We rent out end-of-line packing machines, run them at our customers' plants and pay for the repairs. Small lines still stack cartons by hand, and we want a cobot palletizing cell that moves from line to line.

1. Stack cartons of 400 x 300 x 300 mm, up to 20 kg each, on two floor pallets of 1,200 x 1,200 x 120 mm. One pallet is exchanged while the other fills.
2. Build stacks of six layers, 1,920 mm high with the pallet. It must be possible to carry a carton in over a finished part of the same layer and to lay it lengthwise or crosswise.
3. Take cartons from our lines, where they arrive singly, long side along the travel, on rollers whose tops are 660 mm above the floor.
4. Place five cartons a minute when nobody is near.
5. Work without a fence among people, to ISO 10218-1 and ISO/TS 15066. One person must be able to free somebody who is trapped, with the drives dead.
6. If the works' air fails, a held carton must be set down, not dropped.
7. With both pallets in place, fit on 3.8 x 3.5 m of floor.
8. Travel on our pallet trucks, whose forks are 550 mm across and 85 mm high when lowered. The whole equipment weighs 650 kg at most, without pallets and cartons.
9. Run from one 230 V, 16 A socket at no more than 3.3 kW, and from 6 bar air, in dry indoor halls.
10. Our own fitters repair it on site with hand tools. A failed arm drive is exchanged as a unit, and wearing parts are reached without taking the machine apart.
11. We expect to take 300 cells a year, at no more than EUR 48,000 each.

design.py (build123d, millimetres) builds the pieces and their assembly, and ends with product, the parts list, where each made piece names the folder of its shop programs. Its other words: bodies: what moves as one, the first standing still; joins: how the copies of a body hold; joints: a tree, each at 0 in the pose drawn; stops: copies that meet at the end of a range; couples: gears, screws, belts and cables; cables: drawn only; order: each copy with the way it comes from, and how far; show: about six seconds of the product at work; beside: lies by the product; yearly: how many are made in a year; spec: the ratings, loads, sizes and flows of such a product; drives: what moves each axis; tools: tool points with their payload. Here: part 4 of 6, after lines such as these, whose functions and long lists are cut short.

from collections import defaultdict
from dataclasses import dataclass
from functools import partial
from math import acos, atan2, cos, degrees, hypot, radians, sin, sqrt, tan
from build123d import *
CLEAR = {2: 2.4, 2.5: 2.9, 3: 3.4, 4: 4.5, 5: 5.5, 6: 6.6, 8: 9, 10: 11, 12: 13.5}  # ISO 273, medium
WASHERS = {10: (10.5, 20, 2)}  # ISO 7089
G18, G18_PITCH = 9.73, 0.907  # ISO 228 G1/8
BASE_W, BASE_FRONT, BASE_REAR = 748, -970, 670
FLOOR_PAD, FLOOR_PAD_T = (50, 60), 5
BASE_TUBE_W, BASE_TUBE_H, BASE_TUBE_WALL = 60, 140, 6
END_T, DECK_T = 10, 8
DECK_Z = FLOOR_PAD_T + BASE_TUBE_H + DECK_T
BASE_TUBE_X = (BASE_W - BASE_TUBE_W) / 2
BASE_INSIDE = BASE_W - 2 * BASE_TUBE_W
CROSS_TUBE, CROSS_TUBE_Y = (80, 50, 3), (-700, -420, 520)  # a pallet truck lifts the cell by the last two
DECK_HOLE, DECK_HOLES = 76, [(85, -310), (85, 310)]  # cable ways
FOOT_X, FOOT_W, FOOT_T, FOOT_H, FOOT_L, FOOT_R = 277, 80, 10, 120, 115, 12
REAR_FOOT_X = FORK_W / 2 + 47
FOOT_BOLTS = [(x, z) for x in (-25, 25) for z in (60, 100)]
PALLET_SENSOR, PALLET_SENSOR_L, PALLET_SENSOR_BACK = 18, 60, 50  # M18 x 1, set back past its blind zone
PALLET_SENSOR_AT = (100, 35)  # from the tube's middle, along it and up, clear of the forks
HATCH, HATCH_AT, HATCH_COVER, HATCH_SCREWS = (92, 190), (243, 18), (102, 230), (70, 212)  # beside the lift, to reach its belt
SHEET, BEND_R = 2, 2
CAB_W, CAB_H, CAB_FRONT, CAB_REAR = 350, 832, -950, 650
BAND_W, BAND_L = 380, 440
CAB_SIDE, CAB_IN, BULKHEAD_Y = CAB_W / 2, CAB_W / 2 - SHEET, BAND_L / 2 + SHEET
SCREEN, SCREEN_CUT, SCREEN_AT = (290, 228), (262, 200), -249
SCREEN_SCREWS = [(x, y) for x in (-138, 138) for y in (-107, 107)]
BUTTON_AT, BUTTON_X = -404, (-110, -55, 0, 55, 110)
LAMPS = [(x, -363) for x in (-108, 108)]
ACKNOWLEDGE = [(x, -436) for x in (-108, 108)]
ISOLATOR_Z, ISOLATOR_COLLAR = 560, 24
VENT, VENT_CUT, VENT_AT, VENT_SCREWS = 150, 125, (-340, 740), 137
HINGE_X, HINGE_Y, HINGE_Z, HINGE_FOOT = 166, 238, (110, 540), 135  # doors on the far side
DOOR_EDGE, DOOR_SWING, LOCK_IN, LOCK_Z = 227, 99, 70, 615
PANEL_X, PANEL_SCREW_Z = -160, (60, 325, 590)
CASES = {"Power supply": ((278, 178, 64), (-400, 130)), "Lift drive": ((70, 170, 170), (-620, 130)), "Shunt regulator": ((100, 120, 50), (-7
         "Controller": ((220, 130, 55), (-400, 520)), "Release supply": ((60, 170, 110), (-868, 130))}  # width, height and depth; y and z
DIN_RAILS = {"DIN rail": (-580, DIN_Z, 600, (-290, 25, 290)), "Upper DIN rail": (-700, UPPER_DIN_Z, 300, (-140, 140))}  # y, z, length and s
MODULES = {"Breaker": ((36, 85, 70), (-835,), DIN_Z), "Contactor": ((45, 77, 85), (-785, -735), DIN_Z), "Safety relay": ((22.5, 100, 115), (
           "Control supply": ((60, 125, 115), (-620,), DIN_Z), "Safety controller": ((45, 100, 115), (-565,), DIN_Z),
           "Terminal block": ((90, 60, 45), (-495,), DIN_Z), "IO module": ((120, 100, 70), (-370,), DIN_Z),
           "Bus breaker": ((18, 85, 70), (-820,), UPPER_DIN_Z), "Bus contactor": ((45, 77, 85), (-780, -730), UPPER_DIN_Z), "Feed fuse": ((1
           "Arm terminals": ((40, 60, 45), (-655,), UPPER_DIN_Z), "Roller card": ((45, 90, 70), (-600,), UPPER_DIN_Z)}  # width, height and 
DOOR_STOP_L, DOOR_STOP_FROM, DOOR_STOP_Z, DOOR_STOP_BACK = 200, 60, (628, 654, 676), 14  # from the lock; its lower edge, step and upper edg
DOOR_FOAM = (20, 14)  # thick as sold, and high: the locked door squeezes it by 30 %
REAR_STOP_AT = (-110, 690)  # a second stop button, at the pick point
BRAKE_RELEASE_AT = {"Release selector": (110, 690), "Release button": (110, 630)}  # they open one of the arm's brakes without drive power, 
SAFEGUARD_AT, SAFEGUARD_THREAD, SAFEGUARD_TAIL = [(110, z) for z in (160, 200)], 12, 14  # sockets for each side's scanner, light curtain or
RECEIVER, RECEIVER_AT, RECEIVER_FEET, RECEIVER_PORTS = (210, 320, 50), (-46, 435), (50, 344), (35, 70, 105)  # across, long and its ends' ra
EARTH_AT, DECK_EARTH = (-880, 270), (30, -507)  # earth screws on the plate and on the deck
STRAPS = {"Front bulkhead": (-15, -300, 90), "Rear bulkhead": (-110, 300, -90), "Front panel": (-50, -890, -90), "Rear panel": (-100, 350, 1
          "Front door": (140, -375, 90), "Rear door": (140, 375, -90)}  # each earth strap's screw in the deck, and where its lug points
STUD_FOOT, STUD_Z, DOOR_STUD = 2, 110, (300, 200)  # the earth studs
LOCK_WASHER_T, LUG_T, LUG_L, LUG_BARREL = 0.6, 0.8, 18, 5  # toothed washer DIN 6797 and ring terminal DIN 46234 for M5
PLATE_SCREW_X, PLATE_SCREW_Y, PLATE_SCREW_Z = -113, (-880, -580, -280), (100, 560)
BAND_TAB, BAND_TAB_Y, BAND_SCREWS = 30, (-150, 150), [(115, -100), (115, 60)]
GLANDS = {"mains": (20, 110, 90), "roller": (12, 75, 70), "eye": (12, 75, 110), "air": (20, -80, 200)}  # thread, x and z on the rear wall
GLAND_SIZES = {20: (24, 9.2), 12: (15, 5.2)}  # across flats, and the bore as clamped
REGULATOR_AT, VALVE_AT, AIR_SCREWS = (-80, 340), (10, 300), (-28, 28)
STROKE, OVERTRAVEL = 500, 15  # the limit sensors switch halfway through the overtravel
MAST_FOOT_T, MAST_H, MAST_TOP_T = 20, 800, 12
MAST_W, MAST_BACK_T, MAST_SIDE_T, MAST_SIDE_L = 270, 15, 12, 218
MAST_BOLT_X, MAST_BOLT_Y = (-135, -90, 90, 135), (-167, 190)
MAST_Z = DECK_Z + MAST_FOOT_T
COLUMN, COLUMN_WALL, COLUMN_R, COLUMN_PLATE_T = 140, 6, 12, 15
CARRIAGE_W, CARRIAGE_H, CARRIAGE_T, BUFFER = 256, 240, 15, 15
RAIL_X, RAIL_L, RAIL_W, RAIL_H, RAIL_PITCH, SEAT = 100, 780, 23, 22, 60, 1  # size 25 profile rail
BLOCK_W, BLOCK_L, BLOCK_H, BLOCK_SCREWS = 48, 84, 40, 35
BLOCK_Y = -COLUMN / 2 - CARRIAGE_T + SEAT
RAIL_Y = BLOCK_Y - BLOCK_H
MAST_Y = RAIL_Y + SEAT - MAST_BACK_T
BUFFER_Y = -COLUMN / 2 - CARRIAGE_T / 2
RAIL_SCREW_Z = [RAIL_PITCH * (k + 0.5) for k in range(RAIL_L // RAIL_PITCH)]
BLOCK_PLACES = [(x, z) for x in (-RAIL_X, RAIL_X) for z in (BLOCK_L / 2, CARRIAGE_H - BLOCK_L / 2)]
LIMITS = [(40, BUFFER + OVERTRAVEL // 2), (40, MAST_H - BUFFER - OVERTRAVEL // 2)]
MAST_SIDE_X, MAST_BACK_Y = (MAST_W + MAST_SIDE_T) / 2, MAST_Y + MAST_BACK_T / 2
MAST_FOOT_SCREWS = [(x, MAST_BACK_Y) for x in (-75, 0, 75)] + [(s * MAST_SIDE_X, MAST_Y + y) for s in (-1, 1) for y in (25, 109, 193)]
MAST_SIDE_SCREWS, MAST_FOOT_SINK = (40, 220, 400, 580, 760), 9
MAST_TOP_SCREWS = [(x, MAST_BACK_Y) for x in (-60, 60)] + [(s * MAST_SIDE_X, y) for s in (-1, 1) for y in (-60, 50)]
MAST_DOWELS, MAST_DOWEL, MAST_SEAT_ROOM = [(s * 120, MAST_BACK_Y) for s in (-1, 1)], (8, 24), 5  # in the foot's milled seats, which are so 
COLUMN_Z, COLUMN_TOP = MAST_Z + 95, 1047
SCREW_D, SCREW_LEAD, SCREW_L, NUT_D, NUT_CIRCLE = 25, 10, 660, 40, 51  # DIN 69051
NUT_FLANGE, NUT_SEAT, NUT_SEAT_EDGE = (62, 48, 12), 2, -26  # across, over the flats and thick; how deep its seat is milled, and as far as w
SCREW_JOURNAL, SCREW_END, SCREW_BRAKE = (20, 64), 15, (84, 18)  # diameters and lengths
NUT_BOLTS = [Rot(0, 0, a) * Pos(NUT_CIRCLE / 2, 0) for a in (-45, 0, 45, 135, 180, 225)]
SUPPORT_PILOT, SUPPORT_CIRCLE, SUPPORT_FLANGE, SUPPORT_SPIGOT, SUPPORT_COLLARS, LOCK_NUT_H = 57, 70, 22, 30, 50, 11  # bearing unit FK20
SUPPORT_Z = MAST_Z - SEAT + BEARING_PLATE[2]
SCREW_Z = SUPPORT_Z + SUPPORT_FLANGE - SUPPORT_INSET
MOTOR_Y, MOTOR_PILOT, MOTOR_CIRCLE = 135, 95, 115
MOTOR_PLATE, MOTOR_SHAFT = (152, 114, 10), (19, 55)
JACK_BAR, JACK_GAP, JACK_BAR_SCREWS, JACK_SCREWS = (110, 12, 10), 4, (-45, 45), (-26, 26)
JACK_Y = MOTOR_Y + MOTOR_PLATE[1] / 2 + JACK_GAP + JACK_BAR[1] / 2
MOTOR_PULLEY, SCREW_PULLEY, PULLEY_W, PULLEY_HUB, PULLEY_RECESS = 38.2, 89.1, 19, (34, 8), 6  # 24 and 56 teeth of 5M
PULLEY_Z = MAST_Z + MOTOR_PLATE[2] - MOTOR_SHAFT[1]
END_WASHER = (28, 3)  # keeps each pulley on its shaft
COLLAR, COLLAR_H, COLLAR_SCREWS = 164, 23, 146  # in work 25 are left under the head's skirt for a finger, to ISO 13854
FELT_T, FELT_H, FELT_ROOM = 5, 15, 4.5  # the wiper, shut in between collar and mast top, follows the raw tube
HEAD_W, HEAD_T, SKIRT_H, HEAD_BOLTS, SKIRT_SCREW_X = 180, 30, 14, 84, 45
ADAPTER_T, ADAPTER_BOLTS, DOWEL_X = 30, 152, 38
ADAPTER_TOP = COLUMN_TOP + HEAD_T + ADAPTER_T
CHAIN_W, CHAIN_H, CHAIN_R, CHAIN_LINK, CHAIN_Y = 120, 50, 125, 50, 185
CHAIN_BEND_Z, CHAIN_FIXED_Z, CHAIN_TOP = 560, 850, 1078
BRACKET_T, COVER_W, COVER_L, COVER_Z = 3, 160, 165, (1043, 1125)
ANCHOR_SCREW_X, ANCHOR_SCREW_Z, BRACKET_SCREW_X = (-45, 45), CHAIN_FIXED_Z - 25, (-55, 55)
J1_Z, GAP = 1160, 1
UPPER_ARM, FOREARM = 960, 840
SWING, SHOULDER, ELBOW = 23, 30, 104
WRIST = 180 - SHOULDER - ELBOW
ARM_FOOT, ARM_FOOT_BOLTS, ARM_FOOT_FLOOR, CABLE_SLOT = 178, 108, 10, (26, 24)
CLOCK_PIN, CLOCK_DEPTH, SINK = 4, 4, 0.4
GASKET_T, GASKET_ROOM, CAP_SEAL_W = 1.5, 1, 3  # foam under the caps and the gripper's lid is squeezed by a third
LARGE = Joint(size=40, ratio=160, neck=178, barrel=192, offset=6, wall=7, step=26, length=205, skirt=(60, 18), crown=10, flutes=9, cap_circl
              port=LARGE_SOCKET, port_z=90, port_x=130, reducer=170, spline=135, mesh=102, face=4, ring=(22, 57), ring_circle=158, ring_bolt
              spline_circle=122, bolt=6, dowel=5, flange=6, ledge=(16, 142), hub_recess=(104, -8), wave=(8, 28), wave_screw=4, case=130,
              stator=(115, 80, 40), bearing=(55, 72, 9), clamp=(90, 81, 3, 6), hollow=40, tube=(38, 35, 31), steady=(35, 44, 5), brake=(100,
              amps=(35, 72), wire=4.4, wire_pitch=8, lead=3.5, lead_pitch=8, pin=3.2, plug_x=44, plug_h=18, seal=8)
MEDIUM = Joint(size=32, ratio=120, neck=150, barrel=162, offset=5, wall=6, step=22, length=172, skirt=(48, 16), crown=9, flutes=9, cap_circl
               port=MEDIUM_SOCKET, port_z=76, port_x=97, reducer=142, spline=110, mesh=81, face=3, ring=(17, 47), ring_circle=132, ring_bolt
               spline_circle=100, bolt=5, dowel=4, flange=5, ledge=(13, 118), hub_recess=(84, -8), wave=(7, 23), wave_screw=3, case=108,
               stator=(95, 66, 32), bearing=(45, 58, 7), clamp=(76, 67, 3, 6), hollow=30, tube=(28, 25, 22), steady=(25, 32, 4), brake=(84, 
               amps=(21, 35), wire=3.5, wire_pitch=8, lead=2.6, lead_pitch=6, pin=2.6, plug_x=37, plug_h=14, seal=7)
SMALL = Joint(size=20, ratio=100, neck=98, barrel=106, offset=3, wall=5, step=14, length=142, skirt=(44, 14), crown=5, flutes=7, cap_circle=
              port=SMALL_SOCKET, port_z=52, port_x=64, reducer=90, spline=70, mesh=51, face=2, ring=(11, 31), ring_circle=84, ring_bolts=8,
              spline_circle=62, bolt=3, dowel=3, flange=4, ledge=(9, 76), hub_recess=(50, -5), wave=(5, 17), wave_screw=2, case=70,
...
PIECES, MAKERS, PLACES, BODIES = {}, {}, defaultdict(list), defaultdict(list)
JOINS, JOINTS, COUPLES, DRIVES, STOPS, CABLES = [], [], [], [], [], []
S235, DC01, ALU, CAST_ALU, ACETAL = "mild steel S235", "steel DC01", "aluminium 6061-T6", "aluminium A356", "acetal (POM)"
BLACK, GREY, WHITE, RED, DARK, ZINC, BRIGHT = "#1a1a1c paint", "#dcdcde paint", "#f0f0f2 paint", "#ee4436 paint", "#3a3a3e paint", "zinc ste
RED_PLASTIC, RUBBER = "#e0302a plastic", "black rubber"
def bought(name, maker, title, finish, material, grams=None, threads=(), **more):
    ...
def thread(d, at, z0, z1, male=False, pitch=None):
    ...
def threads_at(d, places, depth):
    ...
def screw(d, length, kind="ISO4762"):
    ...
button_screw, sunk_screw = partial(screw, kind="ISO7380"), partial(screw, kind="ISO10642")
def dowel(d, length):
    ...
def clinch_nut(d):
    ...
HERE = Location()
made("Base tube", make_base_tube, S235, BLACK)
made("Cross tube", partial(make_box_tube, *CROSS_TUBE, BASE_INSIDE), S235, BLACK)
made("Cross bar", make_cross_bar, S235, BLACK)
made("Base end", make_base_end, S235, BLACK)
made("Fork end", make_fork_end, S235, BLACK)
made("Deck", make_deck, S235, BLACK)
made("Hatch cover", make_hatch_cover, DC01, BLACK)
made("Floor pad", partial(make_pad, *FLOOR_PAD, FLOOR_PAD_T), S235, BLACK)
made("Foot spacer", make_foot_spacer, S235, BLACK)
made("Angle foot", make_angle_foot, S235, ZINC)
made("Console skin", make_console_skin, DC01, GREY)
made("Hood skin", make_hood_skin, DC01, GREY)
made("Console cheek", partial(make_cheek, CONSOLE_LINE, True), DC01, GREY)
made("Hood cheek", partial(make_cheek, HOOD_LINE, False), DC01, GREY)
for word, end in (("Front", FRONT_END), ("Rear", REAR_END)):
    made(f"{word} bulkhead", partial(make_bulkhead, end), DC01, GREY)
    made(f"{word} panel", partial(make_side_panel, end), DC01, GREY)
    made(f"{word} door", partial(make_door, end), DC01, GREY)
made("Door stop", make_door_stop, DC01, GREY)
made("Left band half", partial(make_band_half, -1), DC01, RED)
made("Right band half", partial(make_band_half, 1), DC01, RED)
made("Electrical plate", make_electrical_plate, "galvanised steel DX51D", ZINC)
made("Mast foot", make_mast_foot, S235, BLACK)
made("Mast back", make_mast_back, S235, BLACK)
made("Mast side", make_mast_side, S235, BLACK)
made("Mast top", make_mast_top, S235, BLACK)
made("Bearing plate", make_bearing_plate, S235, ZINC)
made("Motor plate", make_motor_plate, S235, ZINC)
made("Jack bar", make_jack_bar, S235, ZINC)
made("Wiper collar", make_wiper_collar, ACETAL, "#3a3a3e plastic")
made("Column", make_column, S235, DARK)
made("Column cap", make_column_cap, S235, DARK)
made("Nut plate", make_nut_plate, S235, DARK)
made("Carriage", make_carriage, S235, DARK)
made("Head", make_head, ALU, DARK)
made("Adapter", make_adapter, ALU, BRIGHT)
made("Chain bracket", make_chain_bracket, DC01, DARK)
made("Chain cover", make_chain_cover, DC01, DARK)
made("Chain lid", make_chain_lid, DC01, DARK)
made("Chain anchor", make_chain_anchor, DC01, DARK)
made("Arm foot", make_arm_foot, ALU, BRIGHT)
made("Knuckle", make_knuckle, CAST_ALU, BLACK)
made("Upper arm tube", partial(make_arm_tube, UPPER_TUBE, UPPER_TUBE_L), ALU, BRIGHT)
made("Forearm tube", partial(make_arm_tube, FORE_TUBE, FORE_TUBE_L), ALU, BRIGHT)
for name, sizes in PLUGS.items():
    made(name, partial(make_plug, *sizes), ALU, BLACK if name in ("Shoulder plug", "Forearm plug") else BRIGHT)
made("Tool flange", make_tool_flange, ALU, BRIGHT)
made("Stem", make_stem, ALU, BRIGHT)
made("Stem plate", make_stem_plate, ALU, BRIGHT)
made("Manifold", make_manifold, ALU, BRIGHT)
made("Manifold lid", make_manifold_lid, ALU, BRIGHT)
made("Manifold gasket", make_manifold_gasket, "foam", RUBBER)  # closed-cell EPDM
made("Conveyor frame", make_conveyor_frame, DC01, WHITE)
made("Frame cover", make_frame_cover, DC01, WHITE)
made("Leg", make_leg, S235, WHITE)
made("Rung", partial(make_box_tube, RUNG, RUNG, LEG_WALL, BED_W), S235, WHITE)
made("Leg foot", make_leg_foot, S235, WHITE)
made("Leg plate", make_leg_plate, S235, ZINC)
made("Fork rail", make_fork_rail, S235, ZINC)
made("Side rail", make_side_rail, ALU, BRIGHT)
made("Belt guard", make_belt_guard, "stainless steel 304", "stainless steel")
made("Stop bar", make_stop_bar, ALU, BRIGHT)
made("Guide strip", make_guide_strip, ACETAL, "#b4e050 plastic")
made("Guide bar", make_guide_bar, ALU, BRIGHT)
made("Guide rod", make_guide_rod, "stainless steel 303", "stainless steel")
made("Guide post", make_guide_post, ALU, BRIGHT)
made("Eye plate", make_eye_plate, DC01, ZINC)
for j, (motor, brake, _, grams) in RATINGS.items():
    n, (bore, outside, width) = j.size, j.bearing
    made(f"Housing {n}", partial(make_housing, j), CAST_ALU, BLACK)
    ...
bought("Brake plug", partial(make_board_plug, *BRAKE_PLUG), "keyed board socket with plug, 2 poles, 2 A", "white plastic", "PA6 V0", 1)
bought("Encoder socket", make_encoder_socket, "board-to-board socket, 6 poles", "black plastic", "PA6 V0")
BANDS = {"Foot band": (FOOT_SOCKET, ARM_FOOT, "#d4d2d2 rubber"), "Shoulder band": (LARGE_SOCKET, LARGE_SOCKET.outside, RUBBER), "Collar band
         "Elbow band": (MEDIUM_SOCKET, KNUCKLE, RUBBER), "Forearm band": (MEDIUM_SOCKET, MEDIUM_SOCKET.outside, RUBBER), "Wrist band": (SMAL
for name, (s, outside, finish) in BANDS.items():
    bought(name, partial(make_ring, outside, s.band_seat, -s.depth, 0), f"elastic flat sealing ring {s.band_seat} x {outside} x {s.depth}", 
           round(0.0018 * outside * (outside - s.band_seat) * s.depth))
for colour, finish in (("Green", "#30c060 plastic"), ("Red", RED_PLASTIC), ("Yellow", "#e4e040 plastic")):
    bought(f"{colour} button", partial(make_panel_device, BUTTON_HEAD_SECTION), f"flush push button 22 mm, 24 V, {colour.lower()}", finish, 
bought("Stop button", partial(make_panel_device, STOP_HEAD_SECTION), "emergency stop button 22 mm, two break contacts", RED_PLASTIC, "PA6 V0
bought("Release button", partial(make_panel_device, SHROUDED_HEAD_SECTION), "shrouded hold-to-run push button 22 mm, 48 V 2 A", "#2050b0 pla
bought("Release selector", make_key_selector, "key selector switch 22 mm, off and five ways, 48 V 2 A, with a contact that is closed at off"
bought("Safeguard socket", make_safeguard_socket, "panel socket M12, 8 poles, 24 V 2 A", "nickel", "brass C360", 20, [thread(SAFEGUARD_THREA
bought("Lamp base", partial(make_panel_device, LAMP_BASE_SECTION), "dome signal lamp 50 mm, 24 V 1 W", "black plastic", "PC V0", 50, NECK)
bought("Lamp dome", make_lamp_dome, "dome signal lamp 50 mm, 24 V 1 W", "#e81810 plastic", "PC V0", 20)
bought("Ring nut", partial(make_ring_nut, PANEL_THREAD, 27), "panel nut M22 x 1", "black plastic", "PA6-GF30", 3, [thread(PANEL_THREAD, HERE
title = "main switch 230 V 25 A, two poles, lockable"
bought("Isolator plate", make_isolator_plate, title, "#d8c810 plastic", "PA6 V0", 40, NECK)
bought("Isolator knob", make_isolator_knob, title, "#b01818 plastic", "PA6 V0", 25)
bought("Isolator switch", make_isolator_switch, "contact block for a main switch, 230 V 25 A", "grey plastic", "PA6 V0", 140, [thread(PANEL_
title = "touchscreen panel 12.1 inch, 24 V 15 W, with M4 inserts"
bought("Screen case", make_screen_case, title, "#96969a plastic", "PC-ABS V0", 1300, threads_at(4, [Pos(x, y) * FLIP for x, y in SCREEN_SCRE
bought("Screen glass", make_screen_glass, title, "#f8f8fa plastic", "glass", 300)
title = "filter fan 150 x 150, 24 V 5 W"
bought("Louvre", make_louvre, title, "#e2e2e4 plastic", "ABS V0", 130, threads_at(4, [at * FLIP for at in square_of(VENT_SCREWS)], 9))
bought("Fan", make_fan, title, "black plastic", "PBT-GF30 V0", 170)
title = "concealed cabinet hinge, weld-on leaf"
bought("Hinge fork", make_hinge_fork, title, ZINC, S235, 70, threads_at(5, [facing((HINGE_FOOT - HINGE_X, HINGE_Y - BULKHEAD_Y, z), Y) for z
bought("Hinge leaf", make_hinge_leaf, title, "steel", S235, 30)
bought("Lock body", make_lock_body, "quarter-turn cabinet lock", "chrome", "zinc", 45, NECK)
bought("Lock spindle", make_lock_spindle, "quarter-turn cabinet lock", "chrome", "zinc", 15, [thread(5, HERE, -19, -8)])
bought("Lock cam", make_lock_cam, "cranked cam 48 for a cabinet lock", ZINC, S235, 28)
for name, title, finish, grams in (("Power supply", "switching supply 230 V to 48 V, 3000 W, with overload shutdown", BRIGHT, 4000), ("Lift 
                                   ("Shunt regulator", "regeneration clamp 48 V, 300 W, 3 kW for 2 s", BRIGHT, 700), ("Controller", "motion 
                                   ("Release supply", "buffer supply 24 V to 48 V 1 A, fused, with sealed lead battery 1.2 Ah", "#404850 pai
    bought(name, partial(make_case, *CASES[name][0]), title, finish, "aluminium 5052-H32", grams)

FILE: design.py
for name, title, finish, grams in (("Breaker", "circuit breaker 230 V C16, two poles", "white plastic", 240), ("Contactor", "safety contactor 230 V 25 A, coil 24 V", "grey plastic", 450),
                                   ("Safety relay", "two-channel safety relay 24 V, PL d, with instant contacts and contacts delayed by 1 s", "yellow plastic", 200),
                                   ("Safety controller", "two-channel safety controller 24 V 8 W, PL d, with safe speed, position and torque monitors and four safeguard inputs", "yellow plastic", 350),
                                   ("Control supply", "switching supply 230 V to 24 V, 240 W", BRIGHT, 1000),
                                   ("Terminal block", "row of terminals 6 mm2, with earth", "grey plastic", 200), ("IO module", "16 inputs and 16 outputs, 24 V", "#2a6a48 plastic", 300),
                                   ("Bus breaker", "circuit breaker 60 V DC, C40", "white plastic", 120), ("Feed fuse", "fuse terminal 60 V DC with fuse T 4 A", "grey plastic", 30),
                                   ("Bus contactor", "safety contactor 60 V DC 80 A, with two linked auxiliary contacts, coil 24 V", "grey plastic", 550),
                                   ("Arm terminals", "row of terminals 1.5 mm2", "grey plastic", 60), ("Roller card", "motor roller driver 24 V, 3.5 A, 5 A peak, fused", "#2a6a48 plastic", 180)):
    bought(name, partial(make_module, *MODULES[name][0]), f"{title}, clips on a DIN rail", finish, "PA6 V0", grams)
for name, (_, _, length, screws) in DIN_RAILS.items():
    bought(name, partial(make_din_rail, length, screws), f"top-hat rail 35 x 7.5, {length} long", ZINC, "galvanised steel DX51D", length // 3)
bought("Door foam", make_door_foam, "self-adhesive EPDM foam strip {} x {}".format(*DOOR_FOAM), RUBBER, "foam")
for d, (flats, _) in GLAND_SIZES.items():
    bought(f"Gland M{d}", partial(make_gland, d), f"cable gland M{d} x 1.5", "black plastic", "PA6", threads=[thread(d, HERE, 0, -10, True, 1.5)])
    bought(f"Gland nut M{d}", partial(make_ring_nut, d, flats + 2), f"lock nut M{d} x 1.5", "black plastic", "PA6", threads=[thread(d, HERE, 0, -5, pitch=1.5)])
bought("Lock washer", make_lock_washer, "toothed lock washer DIN 6797 A 5.3", ZINC, "steel C45")
bought("Earth stud", make_earth_stud, "earthing weld stud M5 x 8 with a contact collar", "copper", S235, threads=[thread(5, HERE, STUD_FOOT, STUD_FOOT + 8, True)])
MAKERS["Nut M5"], PIECES["Nut M5"] = make_earth_nut, {"bought": "ISO4032 M5", "finish": ZINC}
bought("Earth lug", make_earth_lug, "ring terminal M5 for 4 mm2", "nickel", "brass C360", 2)
for d, flats in ((12, 17), (PALLET_SENSOR, 24)):
    bought(f"Sensor nut M{d}", partial(make_ring_nut, d, flats), f"lock nut M{d} x 1", "nickel", "brass C360", d / 2, [thread(d, HERE, 0, -5, pitch=1)])
bought("Deck grommet", partial(make_grommet, DECK_HOLE, DECK_T), f"open grommet {DECK_HOLE}", RUBBER, "rubber EPDM", 15)
bought("Bulkhead grommet", partial(make_grommet, 16, SHEET), "open grommet 16", RUBBER, "rubber EPDM", 2)
bought("Mains plug", make_mains_plug, "plug IEC 60309, 230 V 16 A", "#2050b0 plastic", "PA6 V0", 120)
AIR_THREADS = threads_at(5, [Pos(x, 0) * FLIP for x in AIR_SCREWS], 12)
bought("Regulator", make_regulator, "filter-regulator G1/4 with gauge, 10 bar", "#c8c8c8 paint", "aluminium A380", 400, AIR_THREADS)
bought("Valve", make_valve, "solenoid valve 3/2, G1/8, 24 V 3 W, latching", "#3060a0 paint", "aluminium A380", 180, AIR_THREADS)
G18_STUD = [thread(G18, HERE, 0, CUP_STUD, True, G18_PITCH)]
bought("Receiver", make_receiver, "air receiver 10 L, 11 bar, three ports G1/8", "#3060a0 paint", S235, 5500, [thread(G18, at, 0, -CUP_STUD - 1, pitch=G18_PITCH) for at in receiver_ports()])
for name, flats, length, title, grams in (("Inlet valve", 14, 30, "check valve G1/8, push-in 8, 10 bar", 25), ("Pressure switch", 22, 45, "pressure switch G1/8, 24 V, set to 5.5 bar", 70),
                                          ("Outlet fitting", 14, 20, "push-in fitting G1/8, 8", 15)):
    bought(name, partial(make_stud_device, flats, length, G18, CUP_STUD), title, "nickel", "brass C360", grams, G18_STUD)
for name, d, length, title in (("Pallet sensor", PALLET_SENSOR, PALLET_SENSOR_L, "diffuse photoelectric sensor"), ("Limit sensor", 12, 66, "inductive limit switch"), ("Carton sensor", 12, 40, "diffuse photoelectric sensor")):
    bought(name, partial(make_barrel_sensor, d, length), f"{title} M{d} x 1, 24 V", "nickel", "brass C360", 3 * d, [thread(d, HERE, 0, 6 - length, True, 1)])
title = f"linear guide size 25, rail {RAIL_L} tapped from below, with two blocks"
bought("Rail", make_rail, title, "steel", "bearing steel 100Cr6", 2500, threads_at(6, [facing((0, 0, z), -Y) for z in RAIL_SCREW_Z], 13))
bought("Rail block", make_rail_block, title, "steel", "bearing steel 100Cr6", 510, threads_at(6, [facing((0, BLOCK_H, 0), Y) * at for at in square_of(BLOCK_SCREWS)], 9))
title = f"ball screw {SCREW_D} x {SCREW_LEAD} with flanged nut"

bought("Ball screw", make_ball_screw, title, "steel", "bearing steel 100Cr6", 2550,
       [thread(SCREW_JOURNAL[0], HERE, 2 - SUPPORT_COLLARS, -SCREW_JOURNAL[1], True, 1), thread(6, HERE, SCREW_TAIL, SCREW_TAIL + 16)])
bought("Ball nut", make_ball_nut, title, "steel", "bearing steel 100Cr6", 600)
bought("Support housing", make_support_housing, "flanged angular contact bearing unit FK20", "blackened steel", "steel C45", 1000)
bought("Support sleeve", make_support_sleeve, "flanged angular contact bearing unit FK20", "steel", "bearing steel 100Cr6", 180)
title = "spring-applied friction brake 5 N m, 24 V 15 W, keyed bore 25"  # 120 kg on the nut ask 1.9 N m of it
bought("Screw brake coil", make_screw_brake_coil, title, ZINC, "steel C45", 520)
bought("Screw brake disc", make_screw_brake_disc, title, "blackened steel", "steel C45", 90)
bought("Wiper felt", make_wiper_felt, f"felt strip {FELT_H} x {FELT_T}", "#303030 rubber", "felt")
bought("End washer", partial(make_ring, END_WASHER[0], CLEAR[6], 0, END_WASHER[1]), "shaft end washer {} x {} for M6".format(*END_WASHER), ZINC, "steel C45")
MAKERS["Washer M10"], PIECES["Washer M10"] = partial(make_ring, WASHERS[10][1], WASHERS[10][0], 0, WASHERS[10][2]), {"bought": "ISO7089 M10", "finish": ZINC}
bought("Lock nut", partial(make_ring, 32, 20, -LOCK_NUT_H, 0), "precision lock nut M20 x 1", "blackened steel", "steel C45", 40, [thread(20, HERE, 0, -LOCK_NUT_H, pitch=1)])
title = "servo motor 230 V 1 kW, 3.2 N m, 9.5 N m peak, 3000 rpm, with brake and absolute encoder"
bought("Lift motor", make_lift_motor, title, "#28282c paint", "aluminium A380", 4400)
bought("Lift motor shaft", make_lift_motor_shaft, title, "steel", "steel C45", 260, [thread(6, HERE, -MOTOR_SHAFT[1], 16 - MOTOR_SHAFT[1])])
for name, pitch_d, bore, key, flanged, grams in (("Motor pulley", MOTOR_PULLEY, MOTOR_SHAFT[0], 6, True, 60), ("Screw pulley", SCREW_PULLEY, SCREW_END, 5, False, 310)):
    bought(name, partial(make_pulley, pitch_d, bore, key, flanged), f"timing pulley 5M x 15, {round(pitch_d * 3.1416 / 5)} teeth, keyed bore {bore}", BRIGHT, ALU, grams,
           threads_at(4, [pulley_screw(PULLEY_HUB[0])], (PULLEY_HUB[0] - bore) / 2))
bought("Lift belt", partial(make_belt, SCREW_PULLEY - 1.1, MOTOR_PULLEY - 1.1, MOTOR_Y, 15, 2), "timing belt 475-5M-15", RUBBER, "rubber CR", 30)
bought("Buffer", make_buffer, "rubber buffer 20 x 15, stud M6", RUBBER, "rubber NR", 12, [thread(6, HERE, 0, -10, True)])
bought("Chain rising run", make_chain_rising_run, f"cable chain {CHAIN_W} x {CHAIN_H}, radius {CHAIN_R}", "black plastic", "PA6-GF30", 1000,
       threads_at(5, [Pos(0, 0, COLUMN_TOP) * at for at in chain_screws(COVER_W - 4 * BRACKET_T)], 13))
bought("Chain fixed end", make_chain_fixed_end, f"end bracket for a cable chain {CHAIN_W} x {CHAIN_H}", "black plastic", "PA6-GF30", 130,
       threads_at(5, [facing((x, ANCHOR_Y, ANCHOR_SCREW_Z), Y) for x in ANCHOR_SCREW_X], 14))
bought("Suction cup", make_cup, "bellows suction cup 38, G1/8 fitting with mesh filter and a ball valve that shuts tight off the carton", "#c01024 rubber", "silicone", 14, G18_STUD)
bought("Ejector", make_ejector, "multi-stage vacuum ejector with silencer, 6 bar, 100 L/min", "#3060a0 plastic", "PA6-GF30", 60,
       threads_at(4, [facing((-EJECTOR[0] / 2, s * y, 0), -X) for s in (-1, 1) for y in EJECTOR_SCREWS], 10) + [thread(G18, SUCTION_PORT, 0, -CUP_STUD - 1, pitch=G18_PITCH)])
bought("Check valve", partial(make_stud_device, 14, 28, G18, CUP_STUD), "vacuum check valve G1/8 with filter", BRIGHT, ALU, 12, G18_STUD)
bought("Vent valve", partial(make_stud_device, *RELEASE_BODY, RELEASE_THREAD, MANIFOLD_WALL), "normally closed vent valve M16 x 1 with O-ring and filter, orifice 10, 48 V 4 W", "black plastic",
       "PA6-GF30", 45, [thread(RELEASE_THREAD, HERE, 0, MANIFOLD_WALL, True, 1)])
bought("Hose elbow", make_hose_elbow, "push-in elbow for 6 mm hose", "black plastic", "PBT-GF30", 4)
bought("Bonded seal", partial(make_ring, 7, 4.5, 0, 1), "bonded sealing washer 4.5 x 7 x 1", ZINC, S235)
for name, d, outside in (("Shim", 6, SHIM), ("Lid shim", 3, LID_SHIM)):
    bought(name, partial(make_ring, outside, d + 0.1, 0, GASKET_ROOM), f"shim ring DIN 988, {d} x {outside} x {GASKET_ROOM}", "steel", "steel C45")
bought("Feed through", make_feed_through, "feed-through M20 x 1 with O-ring: push-in tee for 6 mm hose, and sensor socket", BRIGHT, ALU, 35, [thread(FEED_THREAD, HERE, 0, FEED_STUD, True, 1)])
bought("Feed nut", partial(make_ring_nut, FEED_THREAD, 24), "lock nut M20 x 1", "nickel", "brass C360", 8, [thread(FEED_THREAD, HERE, 0, -5, pitch=1)])
bought("Vacuum switch", partial(make_stud_device, *SWITCH_BODY, 5, LID_T), "differential pressure switch M5 x 0.5 with O-ring, 48 V, CANopen, one switching output", "black plastic", "PA6-GF30", 15,
       [thread(5, HERE, 0, LID_T, True, 0.5)])  # it hangs in the vacuum, and its stud opens to the air
for name, title, grams in (("Roller", "conveyor roller 50 x 586, two belt grooves", 900), ("Drive roller", "motor roller 50 x 586, 24 V 50 W, 3 N m, 150 rpm", 1500)):
    bought(name, make_roller, title, "stainless steel", "stainless steel 304", grams)
    bought(f"{name} axle", make_roller_axle, title, ZINC, S235, 500)
bought("Roller belt", partial(make_belt, BELT_D, BELT_D, ROLLER_PITCH, BELT_W, 2), "elastic ribbed belt 3 PJ 376", RUBBER, "rubber EPDM", 8)
bought("Leg sleeve", partial(make_ring, LEG_SLEEVE, 8.4, 0, LEG - LEG_WALL), f"spacer sleeve {LEG_SLEEVE} x 8.4 x {LEG - LEG_WALL}", ZINC, S235, 23)
bought("Star knob", make_star_knob, "star knob 44 with stud M8", "black plastic", "PA6-GF30", 39, [thread(8, HERE, 0, KNOB_STUD, True)])
bought("Rod washer", partial(make_ring, ROD_WASHER[0], 6.4, 0, ROD_WASHER[1]), "wide washer ISO 7093, 6.4 x 18 x 1.6", "stainless steel", "stainless steel 304")
bought("Pallet", make_pallet, "plastic pallet 1200 x 1200", "#26262a plastic", "HDPE", 14000, prop=True)
bought("Carton", make_carton, "carton 400 x 300 x 300, empty", "#e4d4b4 paint", "card", 500, prop=True)


# ---------------------------------------------------------------- where the copies go, and in what order
def way_of(at):
    return Plane(at).z_dir


def spot(at, x=0, y=0, z=0):
    return (at * Pos(x, y, z)).position


def tidy(vector):
    return [round(v, 5) + 0 for v in vector]


class Bench:
    """One sub-assembly: it numbers the copies, gives each its body and keeps the steps."""

    def __init__(self, name, body):
        self.name, self.body, self.steps = name, body, []

    def copy(self, piece, at, body=None):
        PLACES[piece].append(at)
        name = f"{piece}-{len(PLACES[piece])}"
        BODIES[body or self.body].append(name)
        return name

    def step(self, names, way=None, travel=300, **how):
        self.steps.append({"put": list(names), **({"from": tidy(way), "travel": travel} if way else {}), **how})

    def put(self, piece, at, way=None, travel=300, body=None, join=None, **how):
        name = self.copy(piece, at, body)
        self.step([name], way, travel, **how)
        if join:
            JOINS.extend([name, other, join[0]] for other in join[1:])
        return name

    def unit(self, parts, way, travel=300):
        names = [self.copy(*part) for part in parts]
        self.step(names, way, travel)
        return names

    def drive(self, piece, places, body=None, travel=70, door=None):
        """Screws and the like: each comes along its own z; door is the way out from there, inside the cabinet."""
        ways, names = defaultdict(list), []
        for at in places:
            names.append(self.copy(piece, at, body))
            ways[tuple(tidy(way_of(at)))].append(names[-1])
        for way, some in ways.items():
            self.step(some, path=[tidy(Vector(way) * travel), tidy(door)]) if door else self.step(some, way, travel)
        return names

    def clinch(self, d, places, sheet, **how):
        JOINS.extend([nut, sheet, "press"] for nut in self.drive(clinch_nut(d), places, **{"travel": 30, **how}))

    def take(self, other, way=None, travel=300, **how):
        self.steps.append({"group": other.name, "steps": other.steps})
        self.step([f"@{other.name}"], way, travel, **how)


def hinge(name, on, moves, at, axis, **more):
    JOINTS.append({"name": name, "type": "hinge", "on": on, "moves": moves, "at": tidy(at), "axis": tidy(axis), **more})


def panel_device(bench, piece, at):
    name = bench.put(piece, at, way_of(at), 80)
    bench.put("Ring nut", at * Pos(0, 0, -SHEET), -way_of(at), 50)
    return name


def earth_point(bench, at, welded_to=None):
    """A screw or weld stud of its own on bare metal, with the lug on a toothed washer; gives the place where the wire enters the lug."""
    if welded_to:
        bench.put("Earth stud", at, way_of(at), 40, join=("weld", welded_to))
        at = at * Pos(0, 0, STUD_FOOT)
    bench.put("Lock washer", at, way_of(at), 40)
    bench.put("Earth lug", at * Pos(0, 0, LOCK_WASHER_T), way_of(at), 40)
    bench.drive("Nut M5" if welded_to else screw(5, 10), [at * Pos(0, 0, LOCK_WASHER_T + LUG_T)], travel=40)
    return at * Pos(LUG_L, 0, LOCK_WASHER_T + LUG_BARREL / 2 + 0.2)


STUD_LUGS = {}


def earth_stud(bench, sheet, point, way):
    STUD_LUGS[sheet.split("-")[0]] = bench.body, earth_point(bench, DECK * facing(point, way, -Z), sheet)


# Every screw of lift, arm and gripper is set with thread locker.
cell = Bench("cell", "frame")
DECK = Pos(0, 0, DECK_Z)

# The base is welded, then takes its sensors and feet. On site it is shimmed level under its pads, and anchored.
TUBE_Z = FLOOR_PAD_T + BASE_TUBE_H / 2
TUBE_PLACES = [Pos(s * BASE_TUBE_X, BASE_MIDDLE, TUBE_Z) * Rot(0, 0, 90 - 90 * s) for s in (-1, 1)]
tubes = [cell.put("Base tube", at, X * s) for s, at in zip((-1, 1), TUBE_PLACES)]
for y in CROSS_TUBE_Y:
    cell.put("Cross tube", facing((-BASE_INSIDE / 2, y, DECK_Z - DECK_T - CROSS_TUBE[1] / 2), X, Y), Z, join=("weld", *tubes))
for y in MAST_BOLT_Y:
    cell.put("Cross bar", Pos(0, y, DECK_Z - DECK_T), Z, join=("weld", *tubes))
BASE_ENDS = (facing((0, BASE_FRONT, 0), -Y, X), facing((0, BASE_REAR, 0), Y, -X))
ends = [cell.put(piece, at, way_of(at), join=("weld", *tubes)) for piece, at in zip(("Base end", "Fork end"), BASE_ENDS)]
deck = cell.put("Deck", DECK, Z, join=("weld", *tubes, *ends))
for s, tube in zip((-1, 1), tubes):
    for y in (BASE_FRONT + END_T + FLOOR_PAD[1] / 2 + 6, BASE_REAR - END_T - FLOOR_PAD[1] / 2 - 6):
        cell.put("Floor pad", Pos(s * BASE_TUBE_X, y, 0), -Z, 50, join=("weld", tube))
SENSOR_WINDOWS = [at * facing((BASE_TUBE_W / 2, *PALLET_SENSOR_AT), X) for at in TUBE_PLACES]
for at in SENSOR_WINDOWS:
    cell.put("Pallet sensor", at * Pos(0, 0, -PALLET_SENSOR_BACK), -way_of(at), 40)
    cell.put(f"Sensor nut M{PALLET_SENSOR}", at * Pos(0, 0, -BASE_TUBE_W), path=[tidy(way_of(at) * -70), [0, 0, -200]])
for at in (end * Pos(s * x, 0, 0) for end, x in zip(BASE_ENDS, (FOOT_X, REAR_FOOT_X)) for s in (-1, 1)):
    cell.put("Foot spacer", at, way_of(at), 50)
    cell.put("Angle foot", at * Pos(0, 0, END_T) * Rot(-90, 0, 0), way_of(at), 50)
    cell.drive(screw(10, 30), [at * Pos(x, z, END_T + FOOT_T) for x, z in FOOT_BOLTS])
DECK_LUG = earth_point(cell, DECK * Pos(DECK_EARTH) * Rot(0, 0, -90))
DECK_LUGS = {name: earth_point(cell, DECK * Pos(x, y) * Rot(0, 0, turn)) for name, (x, y, turn) in STRAPS.items()}
for x, y in DECK_HOLES:
    cell.put("Deck grommet", DECK * Pos(x, y), join=("snap", deck), in_place="opened")  # squeezed into its hole
TANK = DECK * Pos(RECEIVER_AT)
cell.put("Receiver", TANK, Z, 60)
cell.drive(screw(5, 10), [TANK * at for at in receiver_screws(3)])
OUTLET, PRESSURE_SWITCH, INLET = (TANK * at for at in receiver_ports())
for piece, at in (("Outlet fitting", OUTLET), ("Pressure switch", PRESSURE_SWITCH), ("Inlet valve", INLET)):
    cell.put(piece, at * FLIP, Z, 40)


def cabinet_shell(word, skin, cheek):
    """Skin, bulkhead, two cheeks and the door's stop, welded."""
    bench = Bench(word.lower() + " cabinet", "frame")
    skin, (way, end_y) = bench.put(skin, DECK), FRONT_END if word == "Front" else REAR_END
    wall = bench.put(f"{word} bulkhead", DECK, -Y * way, 60, join=("weld", skin))
    cheeks = [bench.put(cheek, DECK * Pos(x, 0, 0), X * s, 60, join=("weld", skin, wall)) for s, x in ((-1, -CAB_SIDE), (1, CAB_IN))]
    at = DECK * Pos(0, end_y - way * (LOCK_IN + DOOR_STOP_FROM + DOOR_STOP_L / 2), 0)
    stop = bench.put("Door stop", at, -Z, 60, join=("weld", cheeks[1]))
    bench.put("Door foam", at, -Z, 60, join=("glue", stop))
    bench.clinch(4, [DECK * at for at in bulkhead_nuts(way)], wall)
    earth_stud(bench, wall, (STRAPS[f"{word} bulkhead"][0], way * BULKHEAD_Y, STUD_Z), Y * way)
    return bench, wall, cheeks


console, front_wall, console_cheeks = cabinet_shell("Front", "Console skin", "Console cheek")
for s in (-1, 1):
    at = DECK * facing((s * CAB_SIDE, *VENT_AT), X * s, Y * s)
    console.unit([("Louvre", at)] + [("Fan", at)] * (s < 0), X * s, 80)
    console.drive(button_screw(4, 10), [at * corner * FLIP for corner in square_of(VENT_SCREWS, -SHEET)], travel=40)
SCREEN_PLACE = DECK * SLOPE_AT * Pos(0, SCREEN_AT)
JOINS.append([*console.unit([("Screen case", SCREEN_PLACE), ("Screen glass", SCREEN_PLACE)], way_of(SCREEN_PLACE), 80), "glue"])
console.drive(screw(4, 8), [SCREEN_PLACE * Pos(x, y, -SHEET) * FLIP for x, y in SCREEN_SCREWS], travel=40)
BUTTON_PLACES = [DECK * SLOPE_AT * Pos(x, BUTTON_AT) for x in BUTTON_X]
ACKNOWLEDGE_PLACES, LAMP_PLACES = ([DECK * Pos(x, y, CAB_H) for x, y in where] for where in (ACKNOWLEDGE, LAMPS))
for piece, at in zip(("Green button", "Red button", "Red button", "Yellow button", "Stop button", "Yellow button", "Yellow button"), BUTTON_PLACES + ACKNOWLEDGE_PLACES):
    panel_device(console, piece, at)
for at in LAMP_PLACES:
    console.unit([("Lamp base", at), ("Lamp dome", at * Pos(0, 0, LAMP_BASE_SECTION[0][1]))], Z, 80)
    console.put("Ring nut", at * Pos(0, 0, -SHEET), -Z, 50)
ISOLATOR = DECK * facing((0, CAB_FRONT, ISOLATOR_Z), -Y, X)
console.unit([("Isolator plate", ISOLATOR), ("Isolator knob", ISOLATOR)], -Y, 50)
for x, z in LIMITS:
    console.put("Bulkhead grommet", facing((x, -BAND_L / 2, MAST_Z + z), Y), Y, 20, join=("snap", front_wall))
cell.take(console, Z)

hood, _, hood_cheeks = cabinet_shell("Rear", "Hood skin", "Hood cheek")
for d, *p in GLANDS.values():
    hood.put(f"Gland M{d}", DECK * on_rear_wall(*p), Y, 40)
    hood.put(f"Gland nut M{d}", DECK * on_rear_wall(*p, -SHEET), -Y, 40)
REGULATOR, VALVE = DECK * on_rear_wall(*REGULATOR_AT), DECK * on_rear_wall(*VALVE_AT, -SHEET) * FLIP
for piece, at in (("Regulator", REGULATOR), ("Valve", VALVE)):
    hood.put(piece, at, way_of(at), 60)
    hood.drive(button_screw(5, 10), [at * Pos(x, 0, -SHEET) * FLIP for x in AIR_SCREWS], travel=40)
REAR_STOP = DECK * on_rear_wall(*REAR_STOP_AT)
panel_device(hood, "Stop button", REAR_STOP)
SELECTOR, RELEASE_BUTTON = (DECK * on_rear_wall(*p) for p in BRAKE_RELEASE_AT.values())
for piece, at in zip(BRAKE_RELEASE_AT, (SELECTOR, RELEASE_BUTTON)):
    panel_device(hood, piece, at)
SAFEGUARDS = [DECK * on_rear_wall(*p) for p in SAFEGUARD_AT]
for at in SAFEGUARDS:
    hood.put("Safeguard socket", at, Y, 40)
    hood.put(f"Sensor nut M{SAFEGUARD_THREAD}", at * Pos(0, 0, -SHEET), -Y, 40)
chain = Bench("cable chain", "frame")
anchor = chain.put("Chain anchor", Pos(0, ANCHOR_Y, CHAIN_FIXED_Z))
chain.clinch(5, [on_rear_wall(x, ANCHOR_SCREW_Z, -SHEET - BRACKET_T) * FLIP for x in ANCHOR_SCREW_X], anchor)
chain.put("Chain fixed end", HERE, -Y, 60)
chain.drive(screw(5, 16), [facing((x, ANCHOR_Y + BRACKET_T, ANCHOR_SCREW_Z), Y) for x in ANCHOR_SCREW_X], travel=40)
hood.take(chain, path=[[0, -10, 0], [0, 0, -100], [400, 0, 0]])
hood.drive(button_screw(5, 10), [on_rear_wall(x, ANCHOR_SCREW_Z) for x in ANCHOR_SCREW_X], travel=40)
cell.take(hood, Z)

for word, end in (("Front", FRONT_END), ("Rear", REAR_END)):
    cell.drive(screw(5, 10), [DECK * Pos(x, y, SHEET) for x, y in lip_screws(end)], travel=30)
    bench = Bench(f"{word.lower()} panel", "frame")
    earth_stud(bench, bench.put(f"{word} panel", DECK), (-CAB_IN, CAB_FRONT + 18 if end is FRONT_END else STRAPS["Rear panel"][1], STUD_Z), X)
    cell.take(bench, -X, 100)
    cell.drive(screw(5, 10), [DECK * Pos(x, y, SHEET) for x, y in panel_screws(end)], travel=260, door=X * 500)
    cell.drive(screw(4, 6), [DECK * facing((PANEL_X, end[0] * (BULKHEAD_Y + SHEET), z), Y * end[0]) for z in PANEL_SCREW_Z], travel=30, door=X * 400)

plate = Bench("electrical plate", "frame")
plate.clinch(4, [DECK * at for at in plate_nuts()], plate.put("Electrical plate", DECK))
PLATE_LUG = earth_point(plate, DECK * on_plate(*EARTH_AT) * Rot(0, 0, 90))
plate.put("Nut M5", DECK * on_plate(*EARTH_AT, -SHEET) * FLIP, -X, 30)
cell.take(plate, path=[[0, -14, 14], [400, 0, 0]])
cell.drive(screw(5, 10), [DECK * Pos(PLATE_SCREW_X, y, SHEET) for y in PLATE_SCREW_Y], travel=30)
cell.drive(screw(4, 6), [DECK * facing((PLATE_SCREW_X, -BULKHEAD_Y - SHEET, z), -Y) for z in PLATE_SCREW_Z], travel=30)
cell.put("Isolator switch", ISOLATOR, path=[[0, 20, 0], [400, 0, 0]])
din_rails = {}
for name, (y, z, _, screws) in DIN_RAILS.items():
    din_rails[z] = cell.put(name, DECK * on_plate(y, z), X, 400)
    cell.drive(button_screw(4, 6), [DECK * on_plate(y + dy, z, 1) for dy in screws])
for name, ((w, h, _), (y, z)) in CASES.items():
    cell.put(name, DECK * on_plate(y, z), X, 400)
    cell.drive(screw(4, 6), [DECK * on_plate(y + dy, z + dz, 2) for dy, dz in case_ears(w, h)])
for name, (_, places, z) in MODULES.items():
    for y in places:
        cell.put(name, DECK * on_plate(y, z), X, 400, join=("snap", din_rails[z]))

for word, end, cheeks in (("front", FRONT_END, console_cheeks), ("rear", REAR_END, hood_cheeks)):
    way, door_body, lock_at = end[0], f"{word} door", DECK * lock_place(end)
    bench = Bench(door_body, door_body)
    door = bench.put(f"{word.title()} door", DECK)
    for z in HINGE_Z:
        at = DECK * Pos(HINGE_X, way * HINGE_Y, z) * Rot(90 + 90 * way, 0, 0)
        fork, leaf = bench.unit([("Hinge fork", at, "frame"), ("Hinge leaf", at)], -X, 60)
        JOINS.append([leaf, door, "weld"])
    earth_stud(bench, door, (CAB_IN, way * DOOR_STUD[0], DOOR_STUD[1]), -X)
    lock = bench.unit([("Lock body", lock_at), ("Lock spindle", lock_at, f"{word} lock")], X, 60)
    bench.put("Ring nut", lock_at * Pos(0, 0, -SHEET), -X, 40)
    bench.put("Lock cam", lock_at, -X, 40, f"{word} lock")
    bench.drive(button_screw(5, 10), [lock_at * Pos(0, 0, -19.1) * FLIP], f"{word} lock")
    cell.take(bench, X, 100)
    cell.drive(button_screw(5, 10), [DECK * at for at in hinge_screws(way)], travel=30)
    hinge(f"{word} lock", door_body, f"{word} lock", lock_at.position, -X * way, range=[0, 90], holds_by=lock)  # it stands unlocked, and stays put by its own friction
    hinge(door_body, "frame", door_body, (HINGE_X, way * HINGE_Y, DECK_Z + HINGE_Z[0]), -Z * way, range=[0, DOOR_SWING], holds_by="hand")
    STOPS.append({"joint": door_body, "at": DOOR_SWING, "between": [door, fork]})

# The lift is built on its mast and slid in between the bulkheads.
MAST, TOP, COLUMN_END = Pos(0, 0, MAST_Z), Pos(0, 0, MAST_Z + MAST_H + MAST_TOP_T), Pos(0, 0, COLUMN_TOP)
CARRIAGE, NUT = MAST * Pos(0, 0, BUFFER + OVERTRAVEL), Pos(0, 0, COLUMN_Z + NUT_SEAT)
SUPPORT, SCREW, BRAKE = Pos(0, 0, SUPPORT_Z), Pos(0, 0, SCREW_Z), Pos(0, 0, SUPPORT_Z + SUPPORT_FLANGE)
SLED, JACK = MAST * Pos(0, MOTOR_Y, 0), MAST * Pos(0, JACK_Y, 0)
MOTOR = SLED * Pos(0, 0, MOTOR_PLATE[2])
lift = Bench("lift", "frame")
mast_foot = lift.put("Mast foot", MAST)
for x, y in MAST_DOWELS:
    lift.put(dowel(*MAST_DOWEL), MAST * Pos(x, y, -SEAT - MAST_DOWEL[1] / 2), Z, 40, join=("press", mast_foot))
lift.put("Mast back", MAST, Z, 50)

for s in (-1, 1):
    lift.put("Mast side", MAST * Pos(s * MAST_SIDE_X, 0, 0), path=[[0, 0, 2 * SEAT], [s * 50, 0, 0]])
    lift.drive(screw(6, 25), [MAST * facing((s * (MAST_W / 2 + MAST_SIDE_T), MAST_BACK_Y, z), X * s) for z in MAST_SIDE_SCREWS])
lift.drive(screw(8, 25), [MAST * Pos(x, y, MAST_FOOT_SINK - MAST_FOOT_T) * FLIP for x, y in MAST_FOOT_SCREWS])
for x in (-RAIL_X, RAIL_X):
    rail_at = MAST * Pos(x, RAIL_Y, (MAST_H - RAIL_L) / 2)
    lift.put("Rail", rail_at, Y, 400)
    lift.drive(screw(6, 25), [rail_at * facing((0, MAST_Y - RAIL_Y, z), -Y) for z in RAIL_SCREW_Z])
lower_buffers = lift.drive("Buffer", [MAST * Pos(s * RAIL_X, BUFFER_Y, 0) for s in (-1, 1)])
lift.put("Bearing plate", SUPPORT, Z, 100)
lift.unit([("Support housing", SUPPORT), ("Support sleeve", SUPPORT, "ball screw")], Z, 100)
lift.unit([("Screw brake coil", BRAKE), ("Screw brake disc", BRAKE, "ball screw")], Z, 100)
lift.drive(screw(6, 50), [BRAKE * at for at in circle_of(SUPPORT_CIRCLE, 4, 45, SCREW_BRAKE[1])])
column = Bench("column", "column")
tube = column.put("Column", COLUMN_END)
column.put("Column cap", COLUMN_END * Pos(0, 0, -COLUMN_PLATE_T), Z, 50, join=("weld", tube))
column.put("Nut plate", Pos(0, 0, COLUMN_Z), -Z, 50, join=("weld", tube))
carriage = column.put("Carriage", CARRIAGE, -Y, 50, join=("weld", tube))
ball_screw, ball_nut = column.unit([("Ball screw", SCREW, "ball screw"), ("Ball nut", NUT)], -Z, 700)
column.drive(screw(6, 25), [NUT * Pos(0, 0, -NUT_FLANGE[2]) * at * FLIP for at in NUT_BOLTS])
column.step([column.copy("Rail block", CARRIAGE * Pos(x, RAIL_Y, z)) for x, z in BLOCK_PLACES], -Y, 60)
column.drive(screw(6, 20), [CARRIAGE * at for at in block_screws()])
lift.take(column, Z, 900)  # the blocks run on over the rails' ends, and their screws are then tightened
lift.put("Lock nut", SCREW * Pos(0, 0, -SUPPORT_COLLARS), -Z, 60, "ball screw")
lift.drive("Washer M10", [SUPPORT * at for at in bearing_plate_screws(0)])
lift.drive(screw(10, 30), [SUPPORT * at for at in bearing_plate_screws(WASHERS[10][2])])  # with the column at its lowest, where the ball screw has drawn the plate into line
lift.put("Jack bar", JACK, Z, 40)
lift.drive(screw(6, 25), [JACK * Pos(x, 0, JACK_BAR[2]) for x in JACK_BAR_SCREWS])


def fit_pulley(bench, piece, at, bore, lower_face, body):
    pulley = bench.put(piece, at, -Z, 60, body)
    bench.drive(screw(4, 6, "ISO4026"), [at * pulley_screw(bore + 12)], body)
    under = Pos(at.position.X, at.position.Y, lower_face - END_WASHER[1])
    bench.put("End washer", under, -Z, 30, body)
    bench.drive(screw(6, 16), [under * FLIP], body)
    return pulley


sled = Bench("lift drive", "frame")
sled.put("Motor plate", SLED)
lift_motor = sled.unit([("Lift motor", MOTOR), ("Lift motor shaft", MOTOR, "lift motor")], Z, 80)
sled.drive(screw(8, 20), [MOTOR * at for at in circle_of(MOTOR_CIRCLE, 4, 45, 10)])
pulleys = [fit_pulley(lift, "Screw pulley", Pos(0, 0, PULLEY_Z + PULLEY_W) * Rot(0, 180, 0), SCREW_END, PULLEY_Z - PULLEY_HUB[1], "ball screw"),
           fit_pulley(sled, "Motor pulley", Pos(0, MOTOR_Y, PULLEY_Z), MOTOR_SHAFT[0], PULLEY_Z, "lift motor")]
lift.take(sled, Z, 900)
lift_belt = lift.put("Lift belt", Pos(0, 0, PULLEY_Z + 2), in_place="wound")  # a closed belt, laid on while the motor's plate is slid in
lift.drive(screw(4, 25), [JACK * facing((x, JACK_BAR[1] / 2, JACK_BAR[2] / 2), Y) for x in JACK_SCREWS])
lift.drive("Washer M10", [SLED * at for at in motor_slots(MOTOR_PLATE[2])])
lift.drive(screw(10, 30), [SLED * at for at in motor_slots(MOTOR_PLATE[2] + WASHERS[10][2])])
LIMIT_PLACES = [MAST * facing((x, BLOCK_Y - SEAT - 2, z), Y) for x, z in LIMITS]
lift.step([lift.copy("Limit sensor", at) for at in LIMIT_PLACES], -Y, 70)
lift.step([lift.copy("Sensor nut M12", MAST * facing((x, MAST_Y, z), Y)) for x, z in LIMITS], -Y, 30)
top = Bench("mast top", "frame")
top.put("Mast top", TOP)
upper_buffers = top.drive("Buffer", [TOP * Pos(s * RAIL_X, BUFFER_Y, -MAST_TOP_T) * FLIP for s in (-1, 1)])
lift.take(top, Z, 150)
lift.drive(sunk_screw(5, 25), [TOP * Pos(x, y, -0.2) for x, y in MAST_TOP_SCREWS])
lift.put("Wiper felt", TOP, Z, 100)
lift.put("Wiper collar", TOP, Z, 100)
lift.drive(screw(4, 25), [TOP * at for at in square_of(COLLAR_SCREWS, COLLAR_H - 5)])
cell.take(lift, path=[[0, 0, 45], [600, 0, 0]])
for s in (-1, 1):
    cell.drive(screw(12, 50), [MAST * Pos(x, y) for x, y in MAST_BOLTS if s * x > 0], door=X * s * 300)
for s, piece in ((-1, "Left band half"), (1, "Right band half")):
    cell.put(piece, DECK, path=[[0, 0, 9], [s * 300, 0, 0]])
    cell.drive(button_screw(4, 10), [DECK * Pos(s * x, y, CAB_H + SHEET) for x, y in BAND_SCREWS], travel=30)
cell.put("Hatch cover", DECK * Pos(HATCH_AT), Z, 40)
cell.drive(button_screw(5, 10), [DECK * Pos(*HATCH_AT, SHEET) * at for at in GridLocations(*HATCH_SCREWS, 2, 2)])
JOINTS.append({"name": "lift", "type": "slide", "on": "frame", "moves": "column", "at": [0, 0, COLUMN_TOP], "axis": [0, 0, 1], "range": [-OVERTRAVEL, STROKE + OVERTRAVEL]})
hinge("ball screw", "frame", "ball screw", SCREW.position, Z)
hinge("lift motor", "frame", "lift motor", MOTOR.position, Z)
STOPS += [{"joint": "lift", "at": -OVERTRAVEL, "between": [carriage, lower_buffers[0]]}, {"joint": "lift", "at": STROKE + OVERTRAVEL, "between": [carriage, upper_buffers[0]]}]
COUPLES += [{"follows": "ball screw", "drive": "lift", "ratio": -360 / SCREW_LEAD, "between": [ball_screw, ball_nut], "unit": True},
            {"follows": "lift motor", "drive": "ball screw", "between": pulleys[::-1], "belt": lift_belt}]
DRIVES.append({"joint": "lift", "by": lift_motor, "rated": 3900, "peak": 11000, "speed": 210, "brake": True})

cell.body, ADAPTER = "column", Pos(0, 0, ADAPTER_TOP)
head = cell.put("Head", COLUMN_END, Z, 60)
cell.drive(screw(12, 30), [COLUMN_END * at for at in square_of(HEAD_BOLTS, HEAD_T - 13)])
cell.drive(screw(5, 12, "ISO4026"), [COLUMN_END * at for at in skirt_screws()], travel=30)
cell.put("Chain bracket", COLUMN_END, Z, 60)
cell.drive(screw(6, 16), [COLUMN_END * facing((x, HEAD_W / 2 + BRACKET_T, HEAD_T / 2), Y) for x in BRACKET_SCREW_X], travel=25)
cell.put("Chain rising run", HERE, Z, 560)
for at in circle_of(2 * DOWEL_X, 2, 0, -ADAPTER_T - 12):
    cell.put(dowel(8, 50), ADAPTER * at, Z, 40, join=("press", head))
cell.put("Adapter", ADAPTER, Z, 60)
cell.drive(screw(10, 45), [ADAPTER * at for at in square_of(ADAPTER_BOLTS)])
cell.put("Arm foot", ADAPTER, Z, 60)
cell.drive(screw(8, 25), [ADAPTER * at for at in circle_of(ARM_FOOT_BOLTS, 8, 22.5, ARM_FOOT_FLOOR)])

# The arm, from mouth to mouth: each joint has its output's place and its housing's.
FOOT_MOUTH = Pos(0, 0, J1_Z - GAP)
BASE_OUT = FOOT_MOUTH * Pos(0, 0, GAP)
BASE_AT = BASE_OUT * Rot(0, 0, SWING)
SHOULDER_OUT = BASE_AT * LARGE.port_at * Pos(0, 0, GAP)
SHOULDER_AT = SHOULDER_OUT * Rot(0, 0, 180 - SHOULDER)
KNUCKLE_AT = SHOULDER_AT * LARGE.port_at * Pos(0, 0, UPPER_ARM - LARGE.port_x) * Rot(0, 90, 0)
ELBOW_OUT = KNUCKLE_AT * KNUCKLE_MOUTHS[0] * Pos(0, 0, GAP)
ELBOW_AT = ELBOW_OUT * Rot(0, 0, 180 + ELBOW)
WRIST_AT = ELBOW_AT * MEDIUM.port_at * Pos(0, 0, FOREARM - MEDIUM.port_x - SMALL.port_x) * FLIP * SMALL.port_at.inverse()
WRIST_OUT = WRIST_AT * Rot(0, 0, 180 + WRIST)
ROLL_AT = WRIST_OUT * Pos(0, 0, -GAP) * SMALL.port_at.inverse()
TOOL = Pos(ROLL_AT.position)
AXIS_SIDEWAYS = -way_of(SHOULDER_AT)


def clock_pin(bench, s, mouth, spigot, body):
    at = mouth * radially(s.bore - 10, clock_angle(s), -CLOCK_DEPTH)
    bench.put(dowel(CLOCK_PIN, 10), at, way_of(at), 30, body, ("press", spigot))


def couple(bench, band, mouth, socket, body):
    """Screws a socket to the spigot in it, and stretches the band over the heads."""
    s = BANDS[band][0]
    bench.drive(sunk_screw(s.screw, s.screw_length), [mouth * at * Pos(0, 0, -SINK) for at in socket_screws(s)], body, 30)
    bench.put(band, mouth, body=body, join=("clamp", socket), in_place="opened")
